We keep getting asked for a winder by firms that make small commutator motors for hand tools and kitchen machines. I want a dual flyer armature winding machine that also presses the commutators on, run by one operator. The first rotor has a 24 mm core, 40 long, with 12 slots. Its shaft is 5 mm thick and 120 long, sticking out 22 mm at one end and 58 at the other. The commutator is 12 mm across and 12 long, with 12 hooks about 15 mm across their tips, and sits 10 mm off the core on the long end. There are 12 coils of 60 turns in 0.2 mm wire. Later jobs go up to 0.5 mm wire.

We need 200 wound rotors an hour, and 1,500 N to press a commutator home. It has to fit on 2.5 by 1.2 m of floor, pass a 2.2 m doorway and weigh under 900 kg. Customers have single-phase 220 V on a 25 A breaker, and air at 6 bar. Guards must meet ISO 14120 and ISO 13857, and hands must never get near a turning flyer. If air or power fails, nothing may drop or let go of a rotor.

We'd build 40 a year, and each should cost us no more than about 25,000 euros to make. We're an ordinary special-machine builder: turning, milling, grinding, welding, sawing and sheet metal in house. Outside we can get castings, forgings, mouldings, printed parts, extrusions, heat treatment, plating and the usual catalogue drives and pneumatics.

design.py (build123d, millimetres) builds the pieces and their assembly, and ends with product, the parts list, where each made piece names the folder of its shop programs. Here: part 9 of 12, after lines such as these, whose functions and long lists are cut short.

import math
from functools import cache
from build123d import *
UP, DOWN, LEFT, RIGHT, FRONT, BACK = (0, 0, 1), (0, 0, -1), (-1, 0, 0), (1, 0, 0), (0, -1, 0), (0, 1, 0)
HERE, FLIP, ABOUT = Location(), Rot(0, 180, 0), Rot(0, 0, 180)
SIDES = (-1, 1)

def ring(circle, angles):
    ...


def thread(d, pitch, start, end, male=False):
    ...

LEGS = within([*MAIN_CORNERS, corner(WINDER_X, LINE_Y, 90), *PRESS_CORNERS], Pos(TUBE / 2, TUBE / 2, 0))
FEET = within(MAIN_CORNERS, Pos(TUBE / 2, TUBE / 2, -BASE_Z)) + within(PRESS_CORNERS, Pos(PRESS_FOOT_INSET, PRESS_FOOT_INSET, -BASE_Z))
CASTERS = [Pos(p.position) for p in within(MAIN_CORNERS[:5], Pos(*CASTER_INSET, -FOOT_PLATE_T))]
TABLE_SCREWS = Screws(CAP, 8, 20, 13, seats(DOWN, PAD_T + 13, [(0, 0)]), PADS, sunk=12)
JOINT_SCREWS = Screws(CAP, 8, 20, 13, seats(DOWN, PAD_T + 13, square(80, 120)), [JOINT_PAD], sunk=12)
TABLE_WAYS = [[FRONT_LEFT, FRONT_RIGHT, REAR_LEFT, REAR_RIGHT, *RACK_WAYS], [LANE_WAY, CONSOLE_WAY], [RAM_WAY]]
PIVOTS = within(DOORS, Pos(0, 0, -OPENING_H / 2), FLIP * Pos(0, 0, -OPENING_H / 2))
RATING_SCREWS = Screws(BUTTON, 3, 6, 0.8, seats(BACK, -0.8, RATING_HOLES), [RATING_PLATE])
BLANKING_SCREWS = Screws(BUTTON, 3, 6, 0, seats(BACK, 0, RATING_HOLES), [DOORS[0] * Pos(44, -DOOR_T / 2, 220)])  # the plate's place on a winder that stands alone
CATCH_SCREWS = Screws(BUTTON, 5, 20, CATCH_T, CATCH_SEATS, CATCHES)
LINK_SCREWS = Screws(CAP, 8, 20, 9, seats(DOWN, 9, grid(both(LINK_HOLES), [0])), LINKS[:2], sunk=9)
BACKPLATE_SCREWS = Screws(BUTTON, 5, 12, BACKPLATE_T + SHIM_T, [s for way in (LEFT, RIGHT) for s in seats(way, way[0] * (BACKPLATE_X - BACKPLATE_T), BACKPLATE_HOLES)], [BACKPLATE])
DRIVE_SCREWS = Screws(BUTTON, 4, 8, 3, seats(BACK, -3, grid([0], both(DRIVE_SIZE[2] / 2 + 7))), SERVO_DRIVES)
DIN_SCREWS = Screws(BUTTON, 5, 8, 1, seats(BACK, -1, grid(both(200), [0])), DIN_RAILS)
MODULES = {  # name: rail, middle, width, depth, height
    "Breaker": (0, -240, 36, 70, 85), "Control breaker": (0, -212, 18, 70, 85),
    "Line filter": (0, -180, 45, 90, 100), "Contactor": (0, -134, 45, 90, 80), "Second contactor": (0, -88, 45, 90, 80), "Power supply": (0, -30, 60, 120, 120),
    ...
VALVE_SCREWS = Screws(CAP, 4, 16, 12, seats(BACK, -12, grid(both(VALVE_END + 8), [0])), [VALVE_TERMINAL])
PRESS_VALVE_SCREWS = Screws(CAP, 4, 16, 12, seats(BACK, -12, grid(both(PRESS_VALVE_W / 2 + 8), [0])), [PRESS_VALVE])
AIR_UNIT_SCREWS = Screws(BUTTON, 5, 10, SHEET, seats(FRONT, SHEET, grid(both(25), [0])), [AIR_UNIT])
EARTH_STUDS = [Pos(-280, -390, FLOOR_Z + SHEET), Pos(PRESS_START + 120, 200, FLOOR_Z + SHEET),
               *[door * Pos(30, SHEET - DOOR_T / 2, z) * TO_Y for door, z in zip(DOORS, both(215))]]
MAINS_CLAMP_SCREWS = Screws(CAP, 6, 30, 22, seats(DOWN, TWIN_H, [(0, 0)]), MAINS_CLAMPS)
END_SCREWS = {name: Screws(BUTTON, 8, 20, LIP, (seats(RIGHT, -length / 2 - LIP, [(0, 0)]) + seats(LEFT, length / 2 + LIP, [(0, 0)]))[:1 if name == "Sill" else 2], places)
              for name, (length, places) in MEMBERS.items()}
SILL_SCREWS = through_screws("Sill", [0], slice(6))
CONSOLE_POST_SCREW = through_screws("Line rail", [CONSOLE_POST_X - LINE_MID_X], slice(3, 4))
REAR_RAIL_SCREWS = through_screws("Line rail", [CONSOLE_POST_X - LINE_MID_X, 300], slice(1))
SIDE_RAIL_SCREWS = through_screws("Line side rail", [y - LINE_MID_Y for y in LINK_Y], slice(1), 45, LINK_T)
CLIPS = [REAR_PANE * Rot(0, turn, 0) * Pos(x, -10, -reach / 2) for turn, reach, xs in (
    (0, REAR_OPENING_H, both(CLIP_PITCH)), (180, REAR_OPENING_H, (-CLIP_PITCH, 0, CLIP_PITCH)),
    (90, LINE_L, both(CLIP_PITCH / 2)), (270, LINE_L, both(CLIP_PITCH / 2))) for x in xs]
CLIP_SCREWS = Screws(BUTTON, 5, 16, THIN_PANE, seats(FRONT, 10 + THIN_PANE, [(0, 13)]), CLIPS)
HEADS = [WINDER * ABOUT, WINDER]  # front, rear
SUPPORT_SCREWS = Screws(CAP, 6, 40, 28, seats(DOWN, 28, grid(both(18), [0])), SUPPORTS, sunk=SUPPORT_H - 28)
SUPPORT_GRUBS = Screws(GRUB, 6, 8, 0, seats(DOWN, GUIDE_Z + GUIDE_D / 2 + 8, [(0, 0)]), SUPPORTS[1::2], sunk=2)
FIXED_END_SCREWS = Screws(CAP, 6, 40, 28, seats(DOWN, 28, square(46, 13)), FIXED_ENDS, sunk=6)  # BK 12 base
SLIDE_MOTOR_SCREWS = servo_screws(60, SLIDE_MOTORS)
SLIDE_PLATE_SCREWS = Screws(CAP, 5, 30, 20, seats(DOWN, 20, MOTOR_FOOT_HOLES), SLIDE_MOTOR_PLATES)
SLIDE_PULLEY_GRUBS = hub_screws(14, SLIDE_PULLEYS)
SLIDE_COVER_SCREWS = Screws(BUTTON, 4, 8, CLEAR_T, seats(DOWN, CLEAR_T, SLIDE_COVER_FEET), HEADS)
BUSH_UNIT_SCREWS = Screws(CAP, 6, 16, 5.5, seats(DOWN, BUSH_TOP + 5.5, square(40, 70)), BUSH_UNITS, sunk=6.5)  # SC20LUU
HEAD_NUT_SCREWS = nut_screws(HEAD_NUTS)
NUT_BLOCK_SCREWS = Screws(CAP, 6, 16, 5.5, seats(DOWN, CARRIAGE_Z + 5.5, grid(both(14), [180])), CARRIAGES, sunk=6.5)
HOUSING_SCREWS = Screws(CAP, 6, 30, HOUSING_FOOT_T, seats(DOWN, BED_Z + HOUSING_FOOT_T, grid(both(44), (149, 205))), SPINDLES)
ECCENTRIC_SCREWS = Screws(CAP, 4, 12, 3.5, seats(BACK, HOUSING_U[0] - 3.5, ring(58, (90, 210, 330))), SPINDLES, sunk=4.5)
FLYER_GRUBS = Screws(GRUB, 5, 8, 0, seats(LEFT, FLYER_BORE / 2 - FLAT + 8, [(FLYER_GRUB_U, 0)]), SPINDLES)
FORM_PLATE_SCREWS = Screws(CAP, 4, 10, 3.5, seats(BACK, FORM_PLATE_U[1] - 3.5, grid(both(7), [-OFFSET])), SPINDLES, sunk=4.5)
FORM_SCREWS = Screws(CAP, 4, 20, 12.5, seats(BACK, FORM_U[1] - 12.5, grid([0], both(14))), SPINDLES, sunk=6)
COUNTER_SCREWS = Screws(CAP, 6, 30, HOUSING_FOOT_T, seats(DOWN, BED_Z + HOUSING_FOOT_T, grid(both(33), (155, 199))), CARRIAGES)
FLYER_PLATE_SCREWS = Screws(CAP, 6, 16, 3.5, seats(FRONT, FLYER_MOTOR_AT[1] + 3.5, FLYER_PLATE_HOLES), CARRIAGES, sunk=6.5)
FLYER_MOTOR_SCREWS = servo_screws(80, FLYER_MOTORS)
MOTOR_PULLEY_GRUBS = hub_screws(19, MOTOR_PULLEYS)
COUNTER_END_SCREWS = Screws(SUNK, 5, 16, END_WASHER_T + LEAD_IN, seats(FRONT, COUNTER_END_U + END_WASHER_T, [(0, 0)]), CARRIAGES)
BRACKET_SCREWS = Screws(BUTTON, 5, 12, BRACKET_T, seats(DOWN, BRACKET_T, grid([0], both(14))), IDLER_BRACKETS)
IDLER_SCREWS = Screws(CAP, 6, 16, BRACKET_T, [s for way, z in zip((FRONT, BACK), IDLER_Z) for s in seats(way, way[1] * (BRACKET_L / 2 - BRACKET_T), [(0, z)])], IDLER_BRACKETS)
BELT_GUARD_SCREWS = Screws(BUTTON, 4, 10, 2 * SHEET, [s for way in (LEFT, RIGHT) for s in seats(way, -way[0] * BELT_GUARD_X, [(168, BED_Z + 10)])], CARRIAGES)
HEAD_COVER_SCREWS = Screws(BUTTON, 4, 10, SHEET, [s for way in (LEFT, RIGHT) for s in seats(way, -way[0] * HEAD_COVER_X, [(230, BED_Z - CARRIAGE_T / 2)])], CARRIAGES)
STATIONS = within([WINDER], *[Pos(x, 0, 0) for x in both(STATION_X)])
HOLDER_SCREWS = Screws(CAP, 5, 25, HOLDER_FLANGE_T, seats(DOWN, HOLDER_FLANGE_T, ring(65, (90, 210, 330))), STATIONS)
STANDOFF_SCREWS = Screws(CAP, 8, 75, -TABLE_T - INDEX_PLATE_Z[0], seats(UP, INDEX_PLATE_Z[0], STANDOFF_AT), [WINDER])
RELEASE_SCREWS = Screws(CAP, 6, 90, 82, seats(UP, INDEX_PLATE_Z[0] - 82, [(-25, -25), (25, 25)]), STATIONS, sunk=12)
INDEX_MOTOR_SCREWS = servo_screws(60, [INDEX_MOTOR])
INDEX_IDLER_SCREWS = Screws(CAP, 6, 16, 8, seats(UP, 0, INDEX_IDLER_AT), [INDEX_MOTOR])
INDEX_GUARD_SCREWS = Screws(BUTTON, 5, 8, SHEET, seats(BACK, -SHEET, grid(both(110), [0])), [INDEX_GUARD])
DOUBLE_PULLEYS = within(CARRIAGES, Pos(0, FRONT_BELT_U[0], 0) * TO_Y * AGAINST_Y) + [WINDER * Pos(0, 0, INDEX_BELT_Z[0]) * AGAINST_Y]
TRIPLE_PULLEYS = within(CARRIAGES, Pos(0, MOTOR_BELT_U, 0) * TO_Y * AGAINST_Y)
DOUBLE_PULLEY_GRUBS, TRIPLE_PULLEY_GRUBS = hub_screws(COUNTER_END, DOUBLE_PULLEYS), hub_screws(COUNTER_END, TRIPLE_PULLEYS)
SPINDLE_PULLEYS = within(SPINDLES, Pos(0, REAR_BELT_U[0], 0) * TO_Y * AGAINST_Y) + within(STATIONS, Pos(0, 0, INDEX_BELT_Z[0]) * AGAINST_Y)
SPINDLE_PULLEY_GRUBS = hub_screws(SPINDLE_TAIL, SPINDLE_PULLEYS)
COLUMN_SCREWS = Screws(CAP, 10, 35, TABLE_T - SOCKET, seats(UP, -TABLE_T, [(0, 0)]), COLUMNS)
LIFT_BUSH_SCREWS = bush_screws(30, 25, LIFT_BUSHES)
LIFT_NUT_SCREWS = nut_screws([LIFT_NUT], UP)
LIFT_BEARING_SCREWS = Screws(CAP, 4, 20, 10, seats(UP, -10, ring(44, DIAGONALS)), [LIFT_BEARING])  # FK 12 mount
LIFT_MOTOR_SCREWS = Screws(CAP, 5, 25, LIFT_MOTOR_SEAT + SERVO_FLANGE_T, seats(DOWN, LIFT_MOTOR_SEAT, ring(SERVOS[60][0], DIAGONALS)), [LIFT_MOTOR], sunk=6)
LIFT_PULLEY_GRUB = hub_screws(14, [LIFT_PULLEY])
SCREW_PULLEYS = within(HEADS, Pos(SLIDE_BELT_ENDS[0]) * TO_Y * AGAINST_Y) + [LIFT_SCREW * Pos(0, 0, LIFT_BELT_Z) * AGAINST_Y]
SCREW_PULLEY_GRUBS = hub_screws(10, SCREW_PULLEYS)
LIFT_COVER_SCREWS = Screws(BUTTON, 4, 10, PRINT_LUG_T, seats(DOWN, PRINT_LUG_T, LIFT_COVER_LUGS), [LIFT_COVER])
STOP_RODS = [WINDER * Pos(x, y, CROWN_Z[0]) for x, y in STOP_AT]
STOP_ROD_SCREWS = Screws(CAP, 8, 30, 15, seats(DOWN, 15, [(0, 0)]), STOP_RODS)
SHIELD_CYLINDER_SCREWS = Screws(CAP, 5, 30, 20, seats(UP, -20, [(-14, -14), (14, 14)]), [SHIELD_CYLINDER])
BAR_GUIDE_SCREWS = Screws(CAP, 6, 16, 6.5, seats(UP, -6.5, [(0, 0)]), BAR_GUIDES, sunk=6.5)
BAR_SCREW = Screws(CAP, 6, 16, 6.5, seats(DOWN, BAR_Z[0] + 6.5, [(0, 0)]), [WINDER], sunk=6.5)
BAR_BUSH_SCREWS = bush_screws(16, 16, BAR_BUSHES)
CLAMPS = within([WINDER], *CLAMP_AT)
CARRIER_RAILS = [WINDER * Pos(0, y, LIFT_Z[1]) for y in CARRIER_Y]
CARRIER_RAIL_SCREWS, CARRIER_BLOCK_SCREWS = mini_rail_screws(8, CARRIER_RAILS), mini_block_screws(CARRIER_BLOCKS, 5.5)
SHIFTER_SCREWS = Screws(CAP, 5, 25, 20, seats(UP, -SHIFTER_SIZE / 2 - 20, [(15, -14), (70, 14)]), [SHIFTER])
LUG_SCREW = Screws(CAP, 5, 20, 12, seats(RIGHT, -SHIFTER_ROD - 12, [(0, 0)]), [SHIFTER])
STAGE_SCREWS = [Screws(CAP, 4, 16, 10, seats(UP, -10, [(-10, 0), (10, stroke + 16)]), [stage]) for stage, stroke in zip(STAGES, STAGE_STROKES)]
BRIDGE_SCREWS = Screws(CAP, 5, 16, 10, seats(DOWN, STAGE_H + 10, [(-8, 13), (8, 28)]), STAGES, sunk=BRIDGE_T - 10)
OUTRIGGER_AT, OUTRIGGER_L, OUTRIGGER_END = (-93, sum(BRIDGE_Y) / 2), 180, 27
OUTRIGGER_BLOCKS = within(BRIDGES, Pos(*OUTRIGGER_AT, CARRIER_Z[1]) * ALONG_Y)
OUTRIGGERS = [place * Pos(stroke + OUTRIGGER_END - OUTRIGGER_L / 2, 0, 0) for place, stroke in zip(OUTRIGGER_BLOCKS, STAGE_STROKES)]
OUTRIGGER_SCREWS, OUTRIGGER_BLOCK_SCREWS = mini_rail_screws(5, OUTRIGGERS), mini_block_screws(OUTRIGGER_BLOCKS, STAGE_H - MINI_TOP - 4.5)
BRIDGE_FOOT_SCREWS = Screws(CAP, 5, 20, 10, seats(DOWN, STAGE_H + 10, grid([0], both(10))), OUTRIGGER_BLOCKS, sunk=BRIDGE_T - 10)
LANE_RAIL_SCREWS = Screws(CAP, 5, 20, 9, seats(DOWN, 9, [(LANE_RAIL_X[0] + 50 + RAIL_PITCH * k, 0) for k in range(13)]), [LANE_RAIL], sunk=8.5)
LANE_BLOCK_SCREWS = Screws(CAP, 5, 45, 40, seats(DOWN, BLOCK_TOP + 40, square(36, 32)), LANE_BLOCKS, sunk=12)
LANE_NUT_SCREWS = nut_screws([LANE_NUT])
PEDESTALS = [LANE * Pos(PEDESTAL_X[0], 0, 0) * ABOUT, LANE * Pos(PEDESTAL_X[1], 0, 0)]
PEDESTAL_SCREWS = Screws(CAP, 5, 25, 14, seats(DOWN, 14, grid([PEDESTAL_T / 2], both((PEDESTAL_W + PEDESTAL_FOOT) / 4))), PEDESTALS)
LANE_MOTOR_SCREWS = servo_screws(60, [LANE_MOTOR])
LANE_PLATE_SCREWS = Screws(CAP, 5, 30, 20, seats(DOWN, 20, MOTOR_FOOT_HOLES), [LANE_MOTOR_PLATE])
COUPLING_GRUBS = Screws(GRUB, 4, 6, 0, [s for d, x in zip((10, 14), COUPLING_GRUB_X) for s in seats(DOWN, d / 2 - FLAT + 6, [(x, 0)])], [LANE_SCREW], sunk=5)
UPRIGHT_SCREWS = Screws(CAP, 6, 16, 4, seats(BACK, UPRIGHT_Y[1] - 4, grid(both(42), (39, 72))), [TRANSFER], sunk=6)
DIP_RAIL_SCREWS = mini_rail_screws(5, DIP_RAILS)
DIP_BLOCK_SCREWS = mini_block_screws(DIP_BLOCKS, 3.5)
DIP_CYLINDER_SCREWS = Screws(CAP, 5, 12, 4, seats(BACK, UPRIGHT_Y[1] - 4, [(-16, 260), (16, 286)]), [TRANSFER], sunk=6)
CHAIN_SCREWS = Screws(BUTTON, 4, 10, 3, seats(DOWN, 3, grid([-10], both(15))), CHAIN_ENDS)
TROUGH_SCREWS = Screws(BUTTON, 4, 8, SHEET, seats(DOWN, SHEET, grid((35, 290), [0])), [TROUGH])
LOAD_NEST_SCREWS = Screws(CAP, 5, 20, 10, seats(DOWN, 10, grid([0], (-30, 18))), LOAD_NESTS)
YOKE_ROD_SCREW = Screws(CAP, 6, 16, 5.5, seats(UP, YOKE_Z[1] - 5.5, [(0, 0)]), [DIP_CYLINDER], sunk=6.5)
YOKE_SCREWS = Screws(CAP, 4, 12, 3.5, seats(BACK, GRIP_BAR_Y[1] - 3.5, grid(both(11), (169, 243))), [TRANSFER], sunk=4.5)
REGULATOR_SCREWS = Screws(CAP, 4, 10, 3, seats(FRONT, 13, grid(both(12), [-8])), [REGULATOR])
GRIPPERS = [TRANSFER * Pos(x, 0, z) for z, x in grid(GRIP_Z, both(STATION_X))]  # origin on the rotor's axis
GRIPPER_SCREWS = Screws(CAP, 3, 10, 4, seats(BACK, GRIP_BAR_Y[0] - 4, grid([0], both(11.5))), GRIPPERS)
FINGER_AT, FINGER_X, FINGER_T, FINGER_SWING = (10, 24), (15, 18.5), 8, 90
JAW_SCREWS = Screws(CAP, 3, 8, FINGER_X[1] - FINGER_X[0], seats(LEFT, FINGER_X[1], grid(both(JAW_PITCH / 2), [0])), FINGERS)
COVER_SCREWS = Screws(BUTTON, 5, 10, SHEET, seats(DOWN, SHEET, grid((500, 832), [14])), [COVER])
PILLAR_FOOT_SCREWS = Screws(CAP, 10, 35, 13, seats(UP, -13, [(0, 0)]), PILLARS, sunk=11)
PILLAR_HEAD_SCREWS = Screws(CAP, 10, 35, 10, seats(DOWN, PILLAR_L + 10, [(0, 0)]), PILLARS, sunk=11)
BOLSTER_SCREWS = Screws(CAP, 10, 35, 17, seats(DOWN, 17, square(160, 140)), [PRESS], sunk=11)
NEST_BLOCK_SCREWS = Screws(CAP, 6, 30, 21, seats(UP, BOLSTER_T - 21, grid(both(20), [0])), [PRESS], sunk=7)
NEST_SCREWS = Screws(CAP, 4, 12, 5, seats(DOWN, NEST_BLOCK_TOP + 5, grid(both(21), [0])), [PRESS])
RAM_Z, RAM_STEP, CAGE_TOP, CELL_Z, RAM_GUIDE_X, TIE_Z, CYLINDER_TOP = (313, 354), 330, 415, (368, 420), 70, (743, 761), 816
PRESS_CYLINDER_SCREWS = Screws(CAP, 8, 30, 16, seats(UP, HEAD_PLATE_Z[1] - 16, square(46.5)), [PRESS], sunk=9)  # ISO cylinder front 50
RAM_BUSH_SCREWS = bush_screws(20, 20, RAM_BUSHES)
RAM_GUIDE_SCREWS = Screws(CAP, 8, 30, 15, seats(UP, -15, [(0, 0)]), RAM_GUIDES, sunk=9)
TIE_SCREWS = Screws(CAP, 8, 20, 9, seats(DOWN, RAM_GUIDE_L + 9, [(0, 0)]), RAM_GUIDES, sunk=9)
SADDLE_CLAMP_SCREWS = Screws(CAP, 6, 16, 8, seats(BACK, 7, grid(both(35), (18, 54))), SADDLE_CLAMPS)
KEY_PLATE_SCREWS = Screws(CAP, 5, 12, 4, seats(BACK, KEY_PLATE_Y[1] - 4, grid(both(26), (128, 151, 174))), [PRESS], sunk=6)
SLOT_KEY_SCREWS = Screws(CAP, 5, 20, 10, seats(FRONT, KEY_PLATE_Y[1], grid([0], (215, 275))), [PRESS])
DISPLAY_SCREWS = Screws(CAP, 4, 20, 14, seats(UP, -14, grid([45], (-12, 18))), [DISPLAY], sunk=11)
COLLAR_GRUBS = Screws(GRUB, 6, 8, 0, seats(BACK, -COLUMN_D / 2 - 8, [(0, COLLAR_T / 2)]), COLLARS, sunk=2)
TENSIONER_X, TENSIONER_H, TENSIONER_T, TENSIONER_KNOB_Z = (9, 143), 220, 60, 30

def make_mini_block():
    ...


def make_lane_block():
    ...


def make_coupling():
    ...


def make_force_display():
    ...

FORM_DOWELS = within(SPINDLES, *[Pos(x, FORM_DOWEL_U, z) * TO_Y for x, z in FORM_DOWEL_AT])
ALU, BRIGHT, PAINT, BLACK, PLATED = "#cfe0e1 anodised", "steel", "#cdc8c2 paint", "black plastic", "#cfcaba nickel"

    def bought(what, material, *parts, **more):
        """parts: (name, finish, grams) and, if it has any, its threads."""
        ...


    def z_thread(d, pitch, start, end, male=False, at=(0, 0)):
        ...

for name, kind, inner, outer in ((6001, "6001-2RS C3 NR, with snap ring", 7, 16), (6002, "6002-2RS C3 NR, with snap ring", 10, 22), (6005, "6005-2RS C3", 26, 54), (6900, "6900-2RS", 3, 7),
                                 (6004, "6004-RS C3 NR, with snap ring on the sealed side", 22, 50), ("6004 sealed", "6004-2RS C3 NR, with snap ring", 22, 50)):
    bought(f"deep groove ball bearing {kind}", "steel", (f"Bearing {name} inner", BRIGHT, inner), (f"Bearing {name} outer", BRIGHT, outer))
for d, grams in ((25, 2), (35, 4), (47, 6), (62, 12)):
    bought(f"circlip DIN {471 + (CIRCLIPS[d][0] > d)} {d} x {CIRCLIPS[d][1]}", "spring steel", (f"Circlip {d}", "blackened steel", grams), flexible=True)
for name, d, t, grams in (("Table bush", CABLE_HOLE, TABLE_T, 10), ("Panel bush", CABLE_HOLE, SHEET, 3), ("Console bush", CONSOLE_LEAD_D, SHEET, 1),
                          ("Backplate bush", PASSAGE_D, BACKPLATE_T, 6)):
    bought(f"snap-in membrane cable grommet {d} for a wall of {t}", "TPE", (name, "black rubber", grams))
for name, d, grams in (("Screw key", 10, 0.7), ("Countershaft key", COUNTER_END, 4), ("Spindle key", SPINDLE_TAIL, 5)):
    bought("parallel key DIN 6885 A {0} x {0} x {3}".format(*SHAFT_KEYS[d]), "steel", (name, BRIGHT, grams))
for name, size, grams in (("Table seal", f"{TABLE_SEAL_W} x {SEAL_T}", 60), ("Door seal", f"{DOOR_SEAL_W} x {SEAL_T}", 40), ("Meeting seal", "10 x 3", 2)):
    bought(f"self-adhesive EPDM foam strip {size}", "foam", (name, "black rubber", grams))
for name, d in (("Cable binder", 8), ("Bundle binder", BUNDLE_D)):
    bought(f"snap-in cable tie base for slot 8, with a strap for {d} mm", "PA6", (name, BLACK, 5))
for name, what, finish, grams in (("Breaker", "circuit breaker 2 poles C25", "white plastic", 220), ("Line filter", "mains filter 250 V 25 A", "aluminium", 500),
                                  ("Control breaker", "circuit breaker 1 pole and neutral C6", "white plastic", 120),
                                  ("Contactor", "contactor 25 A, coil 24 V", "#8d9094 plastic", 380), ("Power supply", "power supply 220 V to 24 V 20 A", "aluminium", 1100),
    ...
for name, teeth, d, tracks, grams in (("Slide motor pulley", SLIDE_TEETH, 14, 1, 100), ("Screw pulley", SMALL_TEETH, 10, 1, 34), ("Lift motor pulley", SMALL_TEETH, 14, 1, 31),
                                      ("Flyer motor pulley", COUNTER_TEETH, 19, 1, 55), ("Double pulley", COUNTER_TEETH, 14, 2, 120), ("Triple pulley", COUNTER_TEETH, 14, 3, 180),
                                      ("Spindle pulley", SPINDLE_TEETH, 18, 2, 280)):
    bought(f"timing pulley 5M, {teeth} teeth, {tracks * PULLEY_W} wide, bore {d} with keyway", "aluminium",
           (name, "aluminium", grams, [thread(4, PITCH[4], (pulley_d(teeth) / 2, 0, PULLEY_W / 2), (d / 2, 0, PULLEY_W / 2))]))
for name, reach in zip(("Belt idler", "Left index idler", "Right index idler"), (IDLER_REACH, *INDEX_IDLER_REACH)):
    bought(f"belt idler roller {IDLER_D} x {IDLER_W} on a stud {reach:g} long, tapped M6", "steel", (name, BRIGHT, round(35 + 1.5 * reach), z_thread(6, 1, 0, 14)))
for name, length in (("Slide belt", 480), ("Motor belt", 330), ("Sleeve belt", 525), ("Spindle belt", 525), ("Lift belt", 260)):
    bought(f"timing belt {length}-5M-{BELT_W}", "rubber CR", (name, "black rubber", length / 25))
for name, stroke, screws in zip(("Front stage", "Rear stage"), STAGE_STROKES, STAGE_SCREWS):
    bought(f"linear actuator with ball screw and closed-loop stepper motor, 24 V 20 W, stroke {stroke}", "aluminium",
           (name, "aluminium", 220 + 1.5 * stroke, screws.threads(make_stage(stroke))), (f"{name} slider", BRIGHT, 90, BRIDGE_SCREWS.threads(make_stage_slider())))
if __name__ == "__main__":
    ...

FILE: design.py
    bought("flanged linear bush LMH16", "steel", ("Bar bush", "chrome", 105))
    bought("centre-flanged linear bush LMKC20L", "steel", ("Ram bush", "chrome", 340))
    MINI_THREADS = CARRIER_BLOCK_SCREWS.threads(make_mini_block())
    bought("linear guide MGN15 x 300", "steel", ("Carrier rail", BRIGHT, 318), ("Carrier block", BRIGHT, 60, MINI_THREADS))
    bought(f"linear guide MGN15 x {OUTRIGGER_L}", "steel", ("Outrigger rail", BRIGHT, 191), ("Outrigger block", BRIGHT, 60, MINI_THREADS))
    bought("linear guide MGN15 x 195", "steel", ("Dip rail", BRIGHT, 207), ("Dip block", BRIGHT, 60, MINI_THREADS))
    bought("linear guide HGH20 x 840", "steel", ("Lane rail", BRIGHT, 1860), ("Lane block", BRIGHT, 300, LANE_BLOCK_SCREWS.threads(make_lane_block())))
    bought("beam coupling 30 x 33, bores 10 and 14", "aluminium", ("Coupling", "aluminium", 50, COUPLING_GRUBS.threads(make_coupling())))
    bought("load cell 5 kN", "stainless steel 304", ("Load cell", "chrome", 480, z_thread(16, 1.5, CELL_Z[1], CELL_Z[1] - 25) + z_thread(10, 1.5, CELL_Z[0], CELL_Z[0] + 15)))
    bought("force display with counter, 24 V 5 W", "ABS", ("Force display", "#cdc8c2 plastic", 350, DISPLAY_SCREWS.threads(make_force_display())))
    bought("servo wire tensioner for 0.06 to 0.65 mm, 24 V 30 W", "aluminium", ("Tensioner case", PAINT, 2100, [thread(6, 1, (-14, 0, TENSIONER_KNOB_Z), (-8, 0, TENSIONER_KNOB_Z))]),
           ("Tensioner dial", BLACK, 5), ("Tensioner wheels", "chrome", 110))
    bought("star knob 30, M6", "steel", ("Star knob", BLACK, 14, [thread(6, 1, (-16, 0, 0), (-8, 0, 0), True)]))
    bought("armature 24 x 40, unwound (the work)", "steel", ("Armature", "steel", 105), prop=True)
    bought("hook commutator 12 bars (the work)", "copper", ("Commutator", "copper", 6), prop=True)

    # ============================================================ Order of assembly, with the bodies and joins that it gives
    BODIES, JOINS = {"frame": []}, []

    def n(name, *numbers):
        """Names of copies, counted from 0."""
        return [f"{name}-{k + 1}" for k in numbers or [0]]

    def one(name, k=0):
        return n(name, k)[0]

    def point(place, *at):
        return [round(v, 4) for v in (place * Pos(*at or (0, 0, 0))).position]

    def way_of(place, way):
        return [round(v, 6) for v in (place * Pos(way)).position - place.position]

    def join(kind, names, *others):
        JOINS.extend([name, other, kind] for name in names for other in others)

    class Bench:
        """A run of steps, with ways given in the unit's coordinates; what it puts belongs to its body unless a step names another."""

        def __init__(self, name="", unit=HERE, body="frame"):
            self.name, self.unit, self.body, self.steps = name, unit, body, []

        def own(self, names, body):
            BODIES.setdefault(body or self.body, []).extend(names)

        def put(self, names, way=UP, travel=100, body=None, **more):
            self.steps.append({"put": names, "from": way_of(self.unit, way), "travel": travel, **more} if self.steps else {"put": names})
            self.own(names, body)
            return names

        def bring(self, names, *path, moving=([], None)):
            """path: straight moves, from its place outward; moving: the other parts of a bought unit, and their body."""
            self.steps.append({"put": names + moving[0], "path": [list(move) for move in path]})
            self.own(names, None)
            self.own(*moving)
            return names

        def unit_of(self, parts, way=UP, travel=100):
            """The parts of one bought unit, as (names, body)."""
            for names, body in parts:
                self.own(names, body)
            self.steps.append({"put": [name for names, _ in parts for name in names], **({"from": way_of(self.unit, way), "travel": travel} if self.steps else {})})

        def bearing(self, number, k, way, shaft, housing, travel=40):
            """shaft, housing: the copy that each ring is pressed on, if it doesn't slip on, and its body."""
            rings = [n(f"Bearing {number} {part}", k) for part in ("inner", "outer")]
            self.unit_of([(ring, seat[1]) for ring, seat in zip(rings, (shaft, housing))], way, travel)
            for ring, seat in zip(rings, (shaft, housing)):
                if seat[0]:
                    join("press", ring, seat[0])

        def twist(self, name, place, travel):
            self.steps.append({"put": [name], "turn": {"at": point(place), "axis": way_of(place, UP), "angle": 90}, "from": way_of(place, UP), "travel": travel})
            self.own([name], None)

        def nuts(self, screws, *units):
            for k in units or range(len(screws.names)):
                for name, place in zip(screws.nuts[k], screws.places[k]):
                    self.twist(name, place, 12)

        def screw(self, screws, *units, body=None, travel=None, then=(), only=None, **more):
            """only: some of each unit's screws; then: further moves on their way out."""
            ways, travel = {}, travel or screws.length + screws.sunk + 1
            for k in units or range(len(screws.names)):
                for i in only or range(len(screws.spots)):
                    ways.setdefault(tuple(way_of(screws.places[k][i], UP)), []).append(screws.names[k][i])
            for way, names in ways.items():
                moves = {"path": [[travel * w for w in way], *map(list, then)]} if then else {"from": list(way), "travel": travel}
                self.steps.append({"put": names, **moves, **more})
                self.own(names, body)

        def earth(self, k, sheet):
            way = way_of(EARTH_STUDS[k], UP)
            join("weld", self.put(n("Earth stud", k), way, 600), sheet)
            for name in ("Earth lug", "Nut M6"):
                self.put(n(name, k), way, 600)

        def circlip(self, d, k, way, groove):
            join("snap", self.put(n(f"Circlip {d}", k), way, 30), groove)

        def key(self, name, k, pulley, body, *then):
            self.steps.append({"put": n(name, k), "path": [way_of(pulley, (-10, 0, 0)), *map(list, then)]})
            self.own(n(name, k), body)

        def belt(self, names):
            self.steps.append({"put": names, "in_place": "threaded"})
            self.own(names, None)

        def fit(self, group, way=UP, travel=100, lift=0, **more):
            """lift: how far above its place the group comes in."""
            way = way_of(self.unit, way)
            moves = {"path": [[0, 0, lift], [travel * w for w in way]]} if lift else {"from": way, "travel": travel}
            self.steps += [{"group": group.name, "steps": group.steps}, {"put": [f"@{group.name}"], **(moves if self.steps else {}), **more}]

    def member(name, k):
        """A rail of a guard with the screws in its ends."""
        rail = Bench(f"{name} {k + 1} with screws")
        rail.put(n(name, k))
        rail.screw(END_SCREWS[name], k)
        return rail

    CABINET_DOORS = {"switch door": one("Switch door"), "socket door": one("Socket door"), "left feed door": one("Feed door"), "right feed door": one("Feed door", 1), "press door": one("Press door")}

    def hang_door(k, *way_out):
        """A cabinet door with its fittings; way_out: how its pivots get in behind it."""
        name, leaf = list(CABINET_DOORS.items())[k]
        door = Bench(name, body=name)
        door.put([leaf])
        if k < 2:
            recess = door.put(n(("Switch recess", "Socket recess")[k]), BACK, 50)
            join("weld", recess, leaf)
            door.earth(2 + k, leaf)
        if k == 0:
            door.unit_of([(n("Bolt barrel"), name), (n("Door bolt"), "door bolt")], BACK, 40)
            join("weld", n("Bolt barrel") + door.put(n("Mains cable clamp", 1), BACK), leaf)
            door.unit_of([(n("Isolator plate"), name), (n("Isolator knob"), "isolator")], FRONT, 60)
            door.put(n("Isolator switch"), BACK, 30)
            door.screw(MAINS_CLAMP_SCREWS, 1)
            join("glue", door.put(n("Meeting seal"), RIGHT, 20), leaf)
        if k == 1:
            join("snap", door.put(n("Grommet", 0, 1, 2, 3) + n("Large grommet") + n("Rocker switch"), FRONT, 70), *recess)
            join("snap", door.bring(n("Door lock"), (0, -17, 0), (0, 0, 18), (0, -30, 0), moving=(n("Lock cam"), "lock")), leaf)
        if k == 4:
            door.put(n("Rating plate"), FRONT, 20)
            door.screw(RATING_SCREWS)
        join("snap", door.put(n("Cabinet pull", k), FRONT, 30), leaf)
        line.put(n("Pivot washer", k), FRONT, 40)
        line.fit(door, FRONT, 120)
        for pivot in (2 * k, 2 * k + 1):
            line.bring(n("Door pivot", pivot), way_of(PIVOTS[pivot], (0, 0, 60)), (0, 90, 0), *way_out)
        if k == 0:
            line.screw(BLANKING_SCREWS, body=name)

    line = Bench()

    # Welded bases (MAG), on their feet
    main, press_base = Bench("main base"), Bench("press base")
    SPANS = [(main, "Winder front rail", 0, 0, 1), (main, "Winder left rail", 0, 0, 2), (main, "Winder short rail", 0, 1, 6), (main, "Winder rear rail", 0, 2, 5),
             (main, "Feed side rail", 0, 6, 5), (main, "Feed front rail", 0, 6, 3), (main, "Feed rear rail", 0, 5, 4), (main, "Feed side rail", 2, 3, 4),
             (press_base, "Press front rail", 0, 7, 8), (press_base, "Press side rail", 2, 8, 9), (press_base, "Press rear rail", 0, 9, 10), (press_base, "Press side rail", 0, 10, 7)]
    main.put(n("Leg", 0))
    press_base.put(n("Leg", 7))
    standing = {0, 7}
    for bench, name, k, first, second in SPANS:
        for rail in (k + 1, k):
            join("weld", bench.put(n(name, rail), UP, 700), *n("Leg", first, second))
        if second not in standing:
            bench.put(n("Leg", second), UP, 700)
            standing.add(second)
    for k in range(len(LEGS)):
        bench = main if k < 7 else press_base
        join("weld", bench.put(n("Table pad", k)), one("Leg", k))
        if k != 6:
            join("weld", bench.put(n("Caster plate", k) if k < 6 else n("Foot plate", k - 7), DOWN, 30), one("Leg", k))
    for k, name in enumerate(("Feed front rail", "Feed rear rail")):
        join("weld", main.put(n("Table pad", len(LEGS) + k)), one(name))
    for bench, floor, rail in ((main, "Winder floor", "Winder"), (main, "Feed floor", "Feed"), (press_base, "Press floor", "Press")):
        join("weld", bench.put(n(floor), UP, 700), one(f"{rail} front rail", 1), one(f"{rail} rear rail", 1))
    for bench, tray, hangers in ((main, n("Cable tray"), n("Winder left rail")), (main, n("Cable tray", 1), n("Feed side rail")),
                                 (main, n("Cable tray", 2), n("Feed side rail", 0, 2)), (press_base, n("Press cable tray"), n("Press side rail", 0, 2))):
        join("weld", bench.bring(tray, (0, 0, -100), (1400, 0, 0)), *hangers)
    join("weld", main.put(n("Joint pad")), one("Feed side rail"))
    for k in range(len(CASTERS)):
        main.put(n("Caster fork", k) + n("Caster wheel", k), DOWN, 30)
    for k in range(len(FEET)):
        foot = Bench(f"foot {k + 1}")
        foot.put(n("Levelling foot", k))
        foot.put(n("Nut M16", k), UP, 60)
        (main if k < 6 else press_base).fit(foot, DOWN, 60)
    for bench, panel, way, rail, k in ((main, "Winder left panel", LEFT, "Winder left rail", 0), (main, "Feed side panel", RIGHT, "Feed side rail", 2),
                                       (main, "Feed rear panel", BACK, "Feed rear rail", 0), (press_base, "Press side panel", RIGHT, "Press side rail", 2),
                                       (press_base, "Press rear panel", BACK, "Press rear rail", 0)):
        join("weld", bench.put(n(panel), way), *n(rail, k, k + 1))
    for bench, rail, k in ((main, "Feed front rail", 0), (press_base, "Press front rail", 2)):
        join("weld", bench.put(n("Box bracket", k, k + 1), FRONT), one(rail))
    for k, (bench, floor) in enumerate(((main, "Winder floor"), (press_base, "Press floor"))):
        bench.earth(k, one(floor))
    join("weld", main.put(n("Mains cable clamp"), UP, 620), one("Winder floor"))
    main.screw(MAINS_CLAMP_SCREWS, 0, travel=620)
    join("press", main.put(n("Table dowel", 0, 1), UP, 30), one("Joint pad"))
    join("snap", main.put(n("Panel bush"), RIGHT, 20), one("Feed side panel"))
    line.fit(main)
    line.fit(press_base, RIGHT, 300)
    line.put(n("Door catch", 0, 1, 2), DOWN, 30)
    line.screw(CATCH_SCREWS)
    hang_door(4)

    # Switchgear, built on its plate and lowered into the base; air supply and mains entry
    gear = Bench("switchgear")
    gear.put(n("Backplate"))
    gear.put(n("Flyer drive") + n("Axis drive", 0, 1, 2) + n("DIN rail", 0, 1) + n("Wiring duct", 0, 1), FRONT, 200)
    for screws in (DRIVE_SCREWS, DIN_SCREWS):
        gear.screw(screws, travel=80)
    twins = {"Second contactor": n("Contactor", 1), "Transfer start relay": n("Start relay", 0), "Press start relay": n("Start relay", 1)}
    for name, (row, *_) in MODULES.items():
        join("snap", gear.put(twins.get(name, n(name)), FRONT, 200), one("DIN rail", row))
    join("glue", n("Wiring duct", 0, 1) + gear.put(n("Riser duct", 0, 1), FRONT, 200), one("Backplate"))
    join("snap", gear.put(n("Backplate bush", 0, 1), FRONT, 200), one("Backplate"))
    gear.put(n("Valve terminal") + n("Press valve"), BACK)
    gear.screw(VALVE_SCREWS)
    gear.screw(PRESS_VALVE_SCREWS)
    line.fit(gear, UP, 650)
    for k, s in enumerate(SIDES):
        line.bring(n("Backplate shim", 2 * k, 2 * k + 1), (0, -60, 0), (-40 * s, 0, 0), (0, -130, 0), (0, 0, 700))
    line.screw(BACKPLATE_SCREWS, travel=60, then=[(0, -190, 0), (0, 0, 700)])
    line.put(n("Air service unit") + n("Mains inlet"), LEFT)
    line.screw(AIR_UNIT_SCREWS, travel=60, then=[(0, 400, 0)])
    line.bring(n("Inlet nut"), (70, 0, 0), (0, -110, 0), (0, 0, 700))
    join("snap", line.put(n("Grommet", 4), LEFT, 20), one("Winder left panel"))
    join("glue", line.put(n("Table seal")), one("Winder front rail"))
    bushes = iter(n("Table bush", *range(sum(map(len, TABLE_WAYS)))))
    for table, ways in zip(("Winder table", "Feed table", "Press table"), TABLE_WAYS):
        line.put(n(table))
        join("snap", line.put([next(bushes) for _ in ways], UP, 40), one(table))
    line.screw(TABLE_SCREWS)
    line.screw(JOINT_SCREWS)
    line.put(n("Eye plug", 0, 1) + n("Chain bracket") + n("Chain trough") + n("Loading nest", 0, 1))
    line.screw(CHAIN_SCREWS, 0)
    line.screw(TROUGH_SCREWS, travel=30)
    line.screw(LOAD_NEST_SCREWS)
    line.put(n("Link plate", 0, 1, 2, 3))
    line.screw(LINK_SCREWS)

    # Work holders and their drive
    INDEXERS = ["left index", "right index"]
    for k, index in enumerate(INDEXERS):
        holder, spindle, housing = Bench(f"work holder {k + 1}"), (one("Index spindle", k), index), (one("Holder housing", k), "frame")
        holder.put([housing[0]])
        holder.bearing("6004 sealed", 2 * k, UP, spindle, housing)
        holder.put(n("Index spacer", k), DOWN, 100, index)
        holder.bearing("6004 sealed", 2 * k + 1, DOWN, spindle, housing)
        holder.put([spindle[0]], UP, 160, index)
        holder.put(n("Spindle lock nut", 4 + k), DOWN, 60, index)
        holder.put(n("Collet", k), UP, 60, f"{index} collet")
        holder.put(n("Draw bar", k), DOWN, 240, f"{index} collet")
        holder.put(n("Closing spring", k), DOWN, 60, index)
        holder.put(n("Spring nut", k), DOWN, 20, f"{index} collet")
        line.fit(holder, UP, 150)
        line.screw(HOLDER_SCREWS, k)
        line.key("Spindle key", 4 + k, SPINDLE_PULLEYS[4 + k], index, (0, 0, -150), (0, 600, 0))
        line.put(n("Spindle pulley", 4 + k), DOWN, 90, index)
        line.screw(SPINDLE_PULLEY_GRUBS, 4 + k, body=index, then=[(0, 0, -120)])
    drive = Bench("index drive")
    drive.put(n("Index plate"))
    drive.unit_of([(n("Axis servo", 2), "frame"), (n("Axis servo shaft", 2), "index motor")], DOWN, 40)
    drive.screw(INDEX_MOTOR_SCREWS)
    drive.put(n("Double pulley", 2), UP, 40, "index motor")
    drive.screw(DOUBLE_PULLEY_GRUBS, 2, body="index motor")
    drive.put(n("Standoff", 0, 1, 2, 3))
    drive.put(n("Left index idler") + n("Right index idler"))
    drive.screw(INDEX_IDLER_SCREWS)
    for k in range(len(INDEXERS)):
        drive.belt(n("Spindle belt", 4 + k))
    line.fit(drive, DOWN, 100)
    line.screw(STANDOFF_SCREWS)
    for k, index in enumerate(INDEXERS):
        line.put(n("Release spacer", k), DOWN, 60)
        line.unit_of([(n("Release cylinder", k), "frame"), (n("Release rod", k), f"{index} release")], DOWN, 30)
    line.screw(RELEASE_SCREWS)
    line.put(n("Index guard"), DOWN, 180)
    line.screw(INDEX_GUARD_SCREWS, then=[(0, 0, -150), (0, 600, 0)])

    # Transfer
    line.unit_of([(n("Lane rail"), "frame"), (n("Lane block", 0, 1), "transfer")])
    line.screw(LANE_RAIL_SCREWS, only=range(9))
    line.screw(LANE_RAIL_SCREWS, only=range(9, 13), aside=dict.fromkeys(n("Lane block", 0, 1), [-300, 0, 0]))
    lane, screw = Bench("lane screw"), (one("Lane ball screw"), "lane screw")
    lane.unit_of([([screw[0]], screw[1]), (n("Lane ball nut"), "transfer")])
    lane.put(n("Saddle"), LEFT, 900, "transfer")
    lane.screw(LANE_NUT_SCREWS, body="transfer")
    for k, way in enumerate((LEFT, RIGHT)):
        end = Bench(f"pedestal {k + 1}", PEDESTALS[k])
        end.put(n("Pedestal", k))
        end.bearing(6001, 2 * k, RIGHT, screw if k else (None, screw[1]), (one("Pedestal", k), "frame"))
        if k:
            end.put(n("Lane spacer"), LEFT, 40, screw[1])
            end.bearing(6001, 1, LEFT, screw, (one("Pedestal", k), "frame"))
        end.put(n("End buffer", k), LEFT, 20)
        lane.fit(end, way, 80)
    lane.put(n("Screw lock nut", 3), RIGHT, 40, screw[1])
    line.fit(lane)
    line.screw(PEDESTAL_SCREWS)
    line.screw(LANE_BLOCK_SCREWS, body="transfer")
    line.bring(n("Lane motor plate"), (0, 0, 3), (30, 0, 0), (0, 0, 100))
    line.screw(LANE_PLATE_SCREWS)
    line.put(n("Coupling"), RIGHT, 60, screw[1])
    line.unit_of([(n("Axis servo", 3), "frame"), (n("Axis servo shaft", 3), screw[1])], RIGHT, 40)
    line.screw(LANE_MOTOR_SCREWS)
    line.screw(COUPLING_GRUBS, body=screw[1], travel=40)
    carrier = Bench("gripper slide", body="transfer")
    carrier.put(n("Upright"))
    carrier.unit_of([(n("Dip cylinder"), "transfer"), (n("Dip rod"), "dip")], BACK)
    carrier.screw(DIP_CYLINDER_SCREWS)

    carrier.put(n("Speed control") + n("Pilot check valve"), RIGHT, 20)
    carrier.put(n("Chain bracket", 1), FRONT, 20)
    carrier.screw(CHAIN_SCREWS, 1)
    for k in range(2):
        carrier.unit_of([(n("Dip rail", k), "transfer"), (n("Dip block", k, k + 2), "dip")], FRONT)
    carrier.screw(DIP_RAIL_SCREWS, only=(0, 4))
    carrier.screw(DIP_RAIL_SCREWS, only=(1, 2, 3), aside={one("Dip block", k): [0, 0, -50 if k < 2 else 35] for k in range(4)})
    carrier.put(n("Regulator"))
    carrier.screw(REGULATOR_SCREWS)
    carrier.body = "dip"
    carrier.put(n("Yoke"), FRONT)
    carrier.screw(YOKE_ROD_SCREW)
    carrier.put(n("Lower bar") + n("Upper bar"), FRONT)
    carrier.screw(DIP_BLOCK_SCREWS)
    carrier.screw(YOKE_SCREWS)
    for k in range(len(GRIPPERS)):
        carrier.unit_of([(n("Gripper body", k), "dip"), *[(n("Gripper finger", f), f"finger {f + 1}") for f in (2 * k, 2 * k + 1)]], FRONT)
    carrier.screw(GRIPPER_SCREWS)
    JAWS = [one(name, k) for k in range(2) for name in ("Right core jaw", "Left core jaw")] + n("Shaft jaw", 0, 1, 2, 3)
    for f, jaw in enumerate(JAWS):
        carrier.put([jaw], FRONT, 40, f"finger {f + 1}")
        carrier.screw(JAW_SCREWS, f, body=f"finger {f + 1}")
    line.fit(carrier, FRONT)
    line.screw(UPRIGHT_SCREWS, body="transfer")
    line.put(n("Lane cover"))
    line.screw(COVER_SCREWS)

    # Head slides, and the heads, each built on a bench
    HEAD_NAMES = ["front", "rear"]
    for h, (name, unit) in enumerate(zip(HEAD_NAMES, HEADS)):
        head, counter = f"{name} head", (one("Countershaft", h), f"{name} countershaft")
        line.unit = unit
        for g in (2 * h, 2 * h + 1):
            guide = Bench(f"guide {g + 1}", unit)
            guide.put(n("Guide rod", g))
            guide.put(n("Bush unit", g), BACK, 150, head)
            for k, way in ((2 * g, FRONT), (2 * g + 1, BACK)):
                join("press", guide.put(n("Rod buffer", k), way, 40), one("Guide rod", g))
                guide.put(n("Rod support", k), way, 40)
            guide.screw(SUPPORT_GRUBS, g)
            line.fit(guide)
            line.screw(SUPPORT_SCREWS, 2 * g, 2 * g + 1)
        feed = Bench(f"{name} feed screw", unit)
        feed.unit_of([(n("Head ball screw", h), f"{head} screw"), (n("Head ball nut", h), head)])
        feed.put(n("Nut block", h), FRONT, 250, head)
        feed.screw(HEAD_NUT_SCREWS, h, body=head)
        feed.unit_of([(n("Fixed screw support", h), "frame"), (n("Fixed support sleeve", h), f"{head} screw")], BACK, 80)
        feed.put(n("Screw lock nut", h), BACK, 50, f"{head} screw")
        feed.key("Screw key", h, SCREW_PULLEYS[h], f"{head} screw")
        feed.put(n("Screw pulley", h), BACK, 30, f"{head} screw")
        feed.screw(SCREW_PULLEY_GRUBS, h, body=f"{head} screw")
        line.fit(feed)
        line.screw(FIXED_END_SCREWS, h)
        motor = Bench(f"{name} slide drive", unit)
        motor.put(n("Slide motor plate", h))
        motor.unit_of([(n("Axis servo", h), "frame"), (n("Axis servo shaft", h), f"{head} motor")], FRONT, 50)
        motor.screw(SLIDE_MOTOR_SCREWS, h)
        motor.put(n("Slide motor pulley", h), BACK, 30, f"{head} motor")
        motor.screw(SLIDE_PULLEY_GRUBS, h, body=f"{head} motor")
        line.fit(motor)
        line.screw(SLIDE_PLATE_SCREWS, h)
        line.belt(n("Slide belt", h))
        line.body = head
        line.put(n("Carriage plate", h))
        line.screw(BUSH_UNIT_SCREWS, 2 * h, 2 * h + 1)
        line.screw(NUT_BLOCK_SCREWS, h)
        line.put(n("Belt tray", h))
        for k in (2 * h, 2 * h + 1):
            idlers = Bench(f"idlers {k + 1}", unit, head)
            idlers.put(n("Idler bracket", k))
            for i, way in enumerate((FRONT, BACK)):
                idlers.put(n("Belt idler", 2 * k + i), way, 20)
            idlers.screw(IDLER_SCREWS, k, then=[(0, 0, 40)])
            line.fit(idlers)
            line.screw(BRACKET_SCREWS, k)
        shaft = Bench(f"{name} countershaft", unit, head)
        shaft.put(n("Counter block", h))
        shaft.bearing(6002, 2 * h, FRONT, counter, (one("Counter block", h), head))
        shaft.put(n("Counter spacer", h), BACK, 70, counter[1])
        shaft.bearing(6002, 2 * h + 1, BACK, counter, (one("Counter block", h), head))
        shaft.put([counter[0]], FRONT, 140, counter[1])
        for key, pulley, places, grubs, way in ((h, "Double pulley", DOUBLE_PULLEYS, DOUBLE_PULLEY_GRUBS, FRONT), (2 + h, "Triple pulley", TRIPLE_PULLEYS, TRIPLE_PULLEY_GRUBS, BACK)):
            shaft.key("Countershaft key", key, places[h], counter[1])
            shaft.put(n(pulley, h), way, 60, counter[1])
            shaft.screw(grubs, h, body=counter[1])
        shaft.put(n("End washer", h), BACK, 20, counter[1])
        shaft.screw(COUNTER_END_SCREWS, h, body=counter[1])
        line.fit(shaft)
        line.screw(COUNTER_SCREWS, h)
        for k in (2 * h, 2 * h + 1):
            flyer, sleeve, form = (f"{part} {k + 1}" for part in ("flyer", "sleeve", "form"))
            spindle, housing, frame = (one("Flyer spindle", k), flyer), (one("Spindle housing", k), head), (one("Eccentric frame", k), head)
            bench = Bench(f"spindle {k + 1}", unit, head)
            bench.put([housing[0]])
            bench.bearing(6004, 2 * k, FRONT, spindle, housing)
            bench.put(n("Flyer spacer", k), BACK, 70, flyer)
            bench.bearing(6004, 2 * k + 1, BACK, spindle, housing)
            bench.put([spindle[0]], FRONT, 140, flyer)
            bench.put(n("Spindle lock nut", k), BACK, 60, flyer)
            bench.key("Spindle key", k, SPINDLE_PULLEYS[k], flyer)
            bench.put(n("Spindle pulley", k), BACK, 40, flyer)
            bench.screw(SPINDLE_PULLEY_GRUBS, k, body=flyer)
            bench.put([frame[0]], FRONT, 90)
            bench.screw(ECCENTRIC_SCREWS, k)
            bench.put(n("Grease cup", k), UP, 20)
            bench.put(n("Wire roller", 2 * k), UP, 20, flyer)
            join("press", bench.put(n("Roller pin", 2 * k), RIGHT, 25, flyer), spindle[0])
            drum = Bench(f"sleeve {k + 1}", unit, sleeve)
            drum.put(n("Toothed sleeve", k))
            join("snap", drum.put(n("Circlip 35", k), BACK, 40, head), frame[0])  # pliers reach it through the window
            drum.bearing(3007, k, BACK, frame, (one("Toothed sleeve", k), sleeve))
            drum.circlip(62, k, BACK, one("Toothed sleeve", k))
            arms = Bench(f"flyer {k + 1}", unit, flyer)
            arms.put(n("Flyer", k))
            arms.put(n("Wire roller", 2 * k + 1), UP, 20)
            join("press", arms.put(n("Roller pin", 2 * k + 1), RIGHT, 20), one("Flyer", k))
            join("glue", arms.put(n("Wire nozzle", k), FRONT, 20), one("Flyer", k))
            arms.bearing(6900, k, FRONT, (None, form), (one("Flyer", k), flyer), 20)
            drum.fit(arms, UP, 100)
            bench.fit(drum, FRONT, 80)  # warmed to 80 C, its bearing slides on by hand
            bench.screw(FLYER_GRUBS, k, body=flyer)
            flange = Bench(f"form flange {k + 1}", unit, form)
            flange.put(n("Eccentric flange", k))
            flange.bearing(6005, k, BACK, (one("Eccentric flange", k), form), (one("Toothed sleeve", k), sleeve))
            flange.circlip(25, k, BACK, one("Eccentric flange", k))
            bench.fit(flange, FRONT, 60)
            bench.body = sleeve
            bench.circlip(47, k, FRONT, one("Toothed sleeve", k))
            bench.body = form
            plate = Bench(f"form plate {k + 1}", unit, form)
            plate.put(n("Form plate", k))
            join("press", plate.put(n("Tooling dowel", 2 * k, 2 * k + 1), FRONT, 20), one("Form plate", k))
            bench.fit(plate, FRONT, 40)
            bench.screw(FORM_PLATE_SCREWS, k)
            bench.put(n("Winding form", k), FRONT, 40)
            bench.put(n("Form liner", k), FRONT, 40)
            bench.screw(FORM_SCREWS, k)
            line.fit(bench, UP, 150)
            line.screw(HOUSING_SCREWS, k)
        for k in (2 * h + 1, 2 * h):  # at each end of the countershaft, the belt next to its block goes on first
            line.belt(n("Sleeve belt", k))
        line.put(n("Belt guard", h), UP, 130)
        line.screw(BELT_GUARD_SCREWS, h)
        motor = Bench(f"{name} flyer drive", unit, head)
        motor.put(n("Flyer motor plate", h))
        motor.unit_of([(n("Flyer servo", h), head), (n("Flyer servo shaft", h), f"{name} flyer motor")], FRONT, 50)
        motor.screw(FLYER_MOTOR_SCREWS, h)
        motor.put(n("Flyer motor pulley", h), BACK, 30, f"{name} flyer motor")
        motor.screw(MOTOR_PULLEY_GRUBS, h, body=f"{name} flyer motor")
        line.fit(motor)
        line.screw(FLYER_PLATE_SCREWS, h)
        line.belt(n("Motor belt", h))
        for k in (2 * h, 2 * h + 1):
            line.belt(n("Spindle belt", k))
        line.put(n("Slide belt cover", h), body="frame")
        line.screw(SLIDE_COVER_SCREWS, h, body="frame")
        cover = Bench(f"{name} head cover", unit, head)
        sheet = cover.put(n("Head cover", h))
        join("weld", cover.put(n("Motor hood", h)), *sheet)
        cover.put(n("Wire pulley", 2 * h, 2 * h + 1), BACK, 15)
        cover.put(n("Wire pulley nut", 2 * h, 2 * h + 1), FRONT, 60)
        line.fit(cover, BACK, 60, lift=15)
        line.screw(HEAD_COVER_SCREWS, h)
        line.body = "frame"
        line.unit = HERE

    # Armatures in the grippers, whose upper fingers are opened for them
    WORK = ["left rotor", "right rotor"]
    for k, body in enumerate(WORK):
        rotor = Bench(body, body=body)
        rotor.put(n("Armature", k + 1))
        join("press", rotor.put(n("Commutator", k + 1), UP, 60), one("Armature", k + 1))
        line.fit(rotor, UP, 130, aside={name: [-s * FINGER_X[0], 0, 0] for f, s in enumerate(SIDES, 4 + 2 * k) for name in BODIES[f"finger {f + 1}"]})

    # Lift with the shields and wire clamps
    line.put(n("Column", 0, 1, 2, 3))
    for k, s in enumerate(SIDES):
        line.screw(COLUMN_SCREWS, 2 * k, 2 * k + 1, travel=55, then=[(-65 * s, 0, 0), (0, 0, -200)])
    line.put(n("Shaft collar", 0, 1, 2, 3), UP, 600)
    line.screw(COLLAR_GRUBS, 0, 1, 2, 3)
    line.put(n("Balance spring", 0, 1, 2, 3), UP, 600)
    lift = Bench("lift", body="lift")
    lift.put(n("Lift plate"))
    lift.put(n("Lift bush", 0, 1, 2, 3))
    lift.screw(LIFT_BUSH_SCREWS)
    for k in range(len(CARRIER_RAILS)):
        lift.unit_of([(n("Carrier rail", k), "lift"), (n("Carrier block", 2 * k, 2 * k + 1), "clamp carrier")])
    lift.screw(CARRIER_RAIL_SCREWS, only=(0, 2, 3, 4, 5, 7))
    lift.screw(CARRIER_RAIL_SCREWS, only=(1, 6), aside={one("Carrier block", k): [-60 * s, 0, 0] for k, s in enumerate(2 * SIDES)})
    CLAMP_SETS, STAGE_NAMES = ["front clamps", "rear clamps"], ["Front stage", "Rear stage"]
    stages = Bench("clamp carrier", body="clamp carrier")
    stages.put(n("Clamp carrier"))
    for name, body, screws in zip(STAGE_NAMES, CLAMP_SETS, STAGE_SCREWS):
        stages.unit_of([(n(name), "clamp carrier"), (n(f"{name} slider"), body)])
        stages.screw(screws)
    lift.fit(stages)
    lift.screw(CARRIER_BLOCK_SCREWS, body="clamp carrier")
    lift.unit_of([(n("Shield cylinder"), "lift"), (n("Shield rod"), "shields")])
    lift.screw(SHIELD_CYLINDER_SCREWS)
    for k, body in enumerate(CLAMP_SETS):
        lift.unit_of([(n("Outrigger rail", k), "clamp carrier"), (n("Outrigger block", k), body)])
        lift.screw(OUTRIGGER_SCREWS, k, body="clamp carrier", only=(2,))
        lift.screw(OUTRIGGER_SCREWS, k, body="clamp carrier", only=(0, 1, 3, 4), aside={one("Outrigger block", k): [0, round(OUTRIGGERS[k].position.Y - OUTRIGGER_BLOCKS[k].position.Y), 0]})
        lift.put(n("Bridge foot", k), body=body)
        lift.screw(OUTRIGGER_BLOCK_SCREWS, k, body=body)
    for k, body in enumerate(CLAMP_SETS):
        lift.put(n("Clamp bridge", k), body=body)
        lift.screw(BRIDGE_SCREWS, k, body=body)
        lift.screw(BRIDGE_FOOT_SCREWS, k, body=body)
    lift.unit_of([(n("Shifter case"), "lift"), (n("Shifter rod"), "clamp carrier")])
    lift.screw(SHIFTER_SCREWS)
    lift.screw(LUG_SCREW, body="clamp carrier")
    for k, place in enumerate(CLAMPS):
        clamp = Bench(f"wire clamp {k + 1}", place, CLAMP_SETS[k % 2])
        clamp.unit_of([(n("Clamp cylinder", k), clamp.body), (n("Clamp rod", k), f"blade {k + 1}")])
        clamp.put(n("Clamp spring", k), DOWN, 50)
        clamp.put(n("Wire blade", k), DOWN, 20, f"blade {k + 1}")
        clamp.put(n("Wire hook", k), DOWN, 90)
        lift.fit(clamp, way_of(place, DOWN), 110)
        lift.put(n("Thin nut M16", k), way_of(place, UP), 20, clamp.body)
    lift.put(n("Outer shield", 0, 1), DOWN, 40)
    lift.unit_of([(n("Lift ball screw"), "lift screw"), (n("Lift ball nut"), "lift")])
    lift.screw(LIFT_NUT_SCREWS)
    lift.unit_of([(n("Lift screw support"), "frame"), (n("Lift support sleeve"), "lift screw")], UP, 70)
    lift.put(n("Screw lock nut", 2), UP, 40, "lift screw")
    for k in range(len(STATIONS)):
        shield = Bench(f"inner shield {k + 1}", body="shields")
        shield.put(n("Shield stem", k))
        shield.put(n("Inner shield", k), DOWN, 50)
        lift.fit(shield, DOWN, 310)
    bar = Bench("cross bar", body="shields")
    bar.put(n("Cross bar"))
    bar.put(n("Bar guide", 0, 1))
    bar.screw(BAR_GUIDE_SCREWS)
    lift.fit(bar)
    lift.screw(BAR_SCREW, body="shields")
    lift.put(n("Nut M8", 0, 1), UP, 30, "shields")
    line.fit(lift, UP, 450)
    line.put(n("Shaft collar", 4, 5, 6, 7))
    line.screw(COLLAR_GRUBS, 4, 5, 6, 7)
    crown = Bench("crown")
    crown.put(n("Crown plate"))
    crown.put(n("Bar bush", 0, 1))
    crown.screw(BAR_BUSH_SCREWS)
    crown.unit_of([(n("Lift servo"), "frame"), (n("Lift servo shaft"), "lift motor")], DOWN, 50)
    crown.screw(LIFT_MOTOR_SCREWS)
    crown.put(n("Nut M5", 0, 1, 2, 3), DOWN, 160)
    crown.put(n("Stop rod", 0, 1), DOWN)
    crown.screw(STOP_ROD_SCREWS)
    for k in range(len(STOP_RODS)):
        join("glue", crown.put(n("Lift buffer", 2 * k + 1), DOWN, 20), one("Stop rod", k))
    line.fit(crown, UP, 400)
    line.screw(LIFT_BEARING_SCREWS, travel=60)
    for k in range(len(STOP_RODS)):
        bolt = Bench(f"stop bolt {k + 1}")
        bolt.put(n("Stop bolt", k))
        join("glue", bolt.put(n("Lift buffer", 2 * k), UP, 170), one("Stop bolt", k))
        line.fit(bolt, DOWN, 100)
    line.put(n("Shaft collar", 8, 9, 10, 11))
    line.screw(COLLAR_GRUBS, 8, 9, 10, 11)
    line.key("Screw key", 2, SCREW_PULLEYS[2], "lift screw")
    line.put(n("Screw pulley", 2), UP, 30, "lift screw")
    line.screw(SCREW_PULLEY_GRUBS, 2, body="lift screw")
    line.put(n("Lift motor pulley"), UP, 30, "lift motor")
    line.screw(LIFT_PULLEY_GRUB, body="lift motor")
    line.belt(n("Lift belt"))
    line.put(n("Lift belt cover"), UP, 30)
    line.screw(LIFT_COVER_SCREWS)

    # Press
    press = Bench("press")
    press.put(n("Bolster"))
    anvil = Bench("nest block")
    anvil.put(n("Nest block"))
    for k, way in ((len(FORM_DOWELS), DOWN), (len(FORM_DOWELS) + 2, UP)):
        join("press", anvil.put(n("Tooling dowel", k, k + 1), way, 20), one("Nest block"))
    press.fit(anvil)
    press.screw(NEST_BLOCK_SCREWS)
    press.put(n("Nest"))
    press.screw(NEST_SCREWS)
    press.put(n("Pillar", 0, 1, 2, 3))
    press.screw(PILLAR_FOOT_SCREWS)
    press.put(n("Shaft collar", 12, 13), UP, 400)
    press.screw(COLLAR_GRUBS, 12, 13)
    top = Bench("press head")
    top.put(n("Head plate"))
    top.unit_of([(n("Press cylinder"), "frame"), (n("Press rod"), "ram")], UP, 120)
    top.screw(PRESS_CYLINDER_SCREWS)
    top.put(n("Ram bush", 0, 1))
    top.screw(RAM_BUSH_SCREWS)
    top.put(n("Force display"))
    top.screw(DISPLAY_SCREWS)
    top.body = "ram"
    top.put(n("Thin nut M16", len(CLAMPS)), DOWN, 40)
    top.put(n("Load cell"), DOWN, 40)
    top.put(n("Ram guide", 0, 1), UP, 400)
    top.put(n("Cell cage"), DOWN, 70)
    top.put(n("Ram plate"), DOWN)
    top.screw(RAM_GUIDE_SCREWS)
    top.put(n("Punch"), DOWN)
    join("glue", top.put(n("Punch magnet"), DOWN, 30), one("Punch"))
    join("magnet", top.put(n("Armature"), DOWN, 30), one("Punch magnet"))
    top.put(n("Tie plate"))
    top.screw(TIE_SCREWS)
    top.body = "frame"
    top.put(n("Ram speed control") + n("Ram check valve"), BACK, 20)
    join("rests", press.put(n("Commutator"), UP, 20), one("Nest"))
    press.fit(top, UP, 400)
    press.screw(PILLAR_HEAD_SCREWS)
    line.fit(press)
    line.screw(BOLSTER_SCREWS)
    key = Bench("slot key")
    key.put(n("Back bar"))
    key.put(n("Key plate"), FRONT)
    key.screw(KEY_PLATE_SCREWS)
    key.put(n("Slot key"), FRONT)
    key.screw(SLOT_KEY_SCREWS)
    line.fit(key, BACK)
    for k, s in enumerate(SIDES):
        join("clamp", line.bring(n("Saddle clamp", k), (0, -50, 0), (-65 * s, 0, 0), (0, -300, 0)), one("Pillar", 2 * k + 1))
    line.screw(SADDLE_CLAMP_SCREWS)

    # Guard of the feed and press bays: built aside, the rails sliding down the posts' slots
    guard, fascia, roof = Bench("line guard"), Bench("console frame"), Bench("line roof frame")
    guard.put(n("Guard post", 5))
    guard.fit(member("Line rail", 0), UP, 1020)
    guard.put(n("Guard post", 7), UP, 1020)
    guard.fit(member("Line side rail", 0), UP, 1020)
    guard.put(n("Guard post", 6), UP, 1020)
    guard.fit(member("Line rail", 1), UP, 400)
    guard.put(n("Upper line pane"), UP, 400)
    fascia.fit(member("Line side rail", 1))
    fascia.fit(member("Console rail", 0), FRONT, 200)
    fascia.put(n("Console post"), UP, 60)
    guard.fit(fascia, UP, 400)
    guard.put(n("Guard post", 4), UP, 1020)
    guard.fit(member("Sill", 5), DOWN, 60)
    roof.fit(member("Roof beam", 0))
    roof.fit(member("Line rail", 2), LEFT, 600)
    roof.fit(member("Line rail", 3), LEFT, 600)
    for k in (2, 3):
        roof.fit(member("Line side rail", k), BACK, 200)
    guard.fit(roof)
    guard.screw(CONSOLE_POST_SCREW)
    line.fit(guard, UP, 900)
    line.screw(REAR_RAIL_SCREWS)
    line.screw(SIDE_RAIL_SCREWS)
    line.screw(SILL_SCREWS, 5, travel=300, then=[(60, 0, 0), (0, -400, 0)])
    for k, place in enumerate(CLIPS):
        line.twist(one("Pane clip", k), place, 12)
    line.put(n("Rear pane"), BACK)
    line.screw(CLIP_SCREWS)
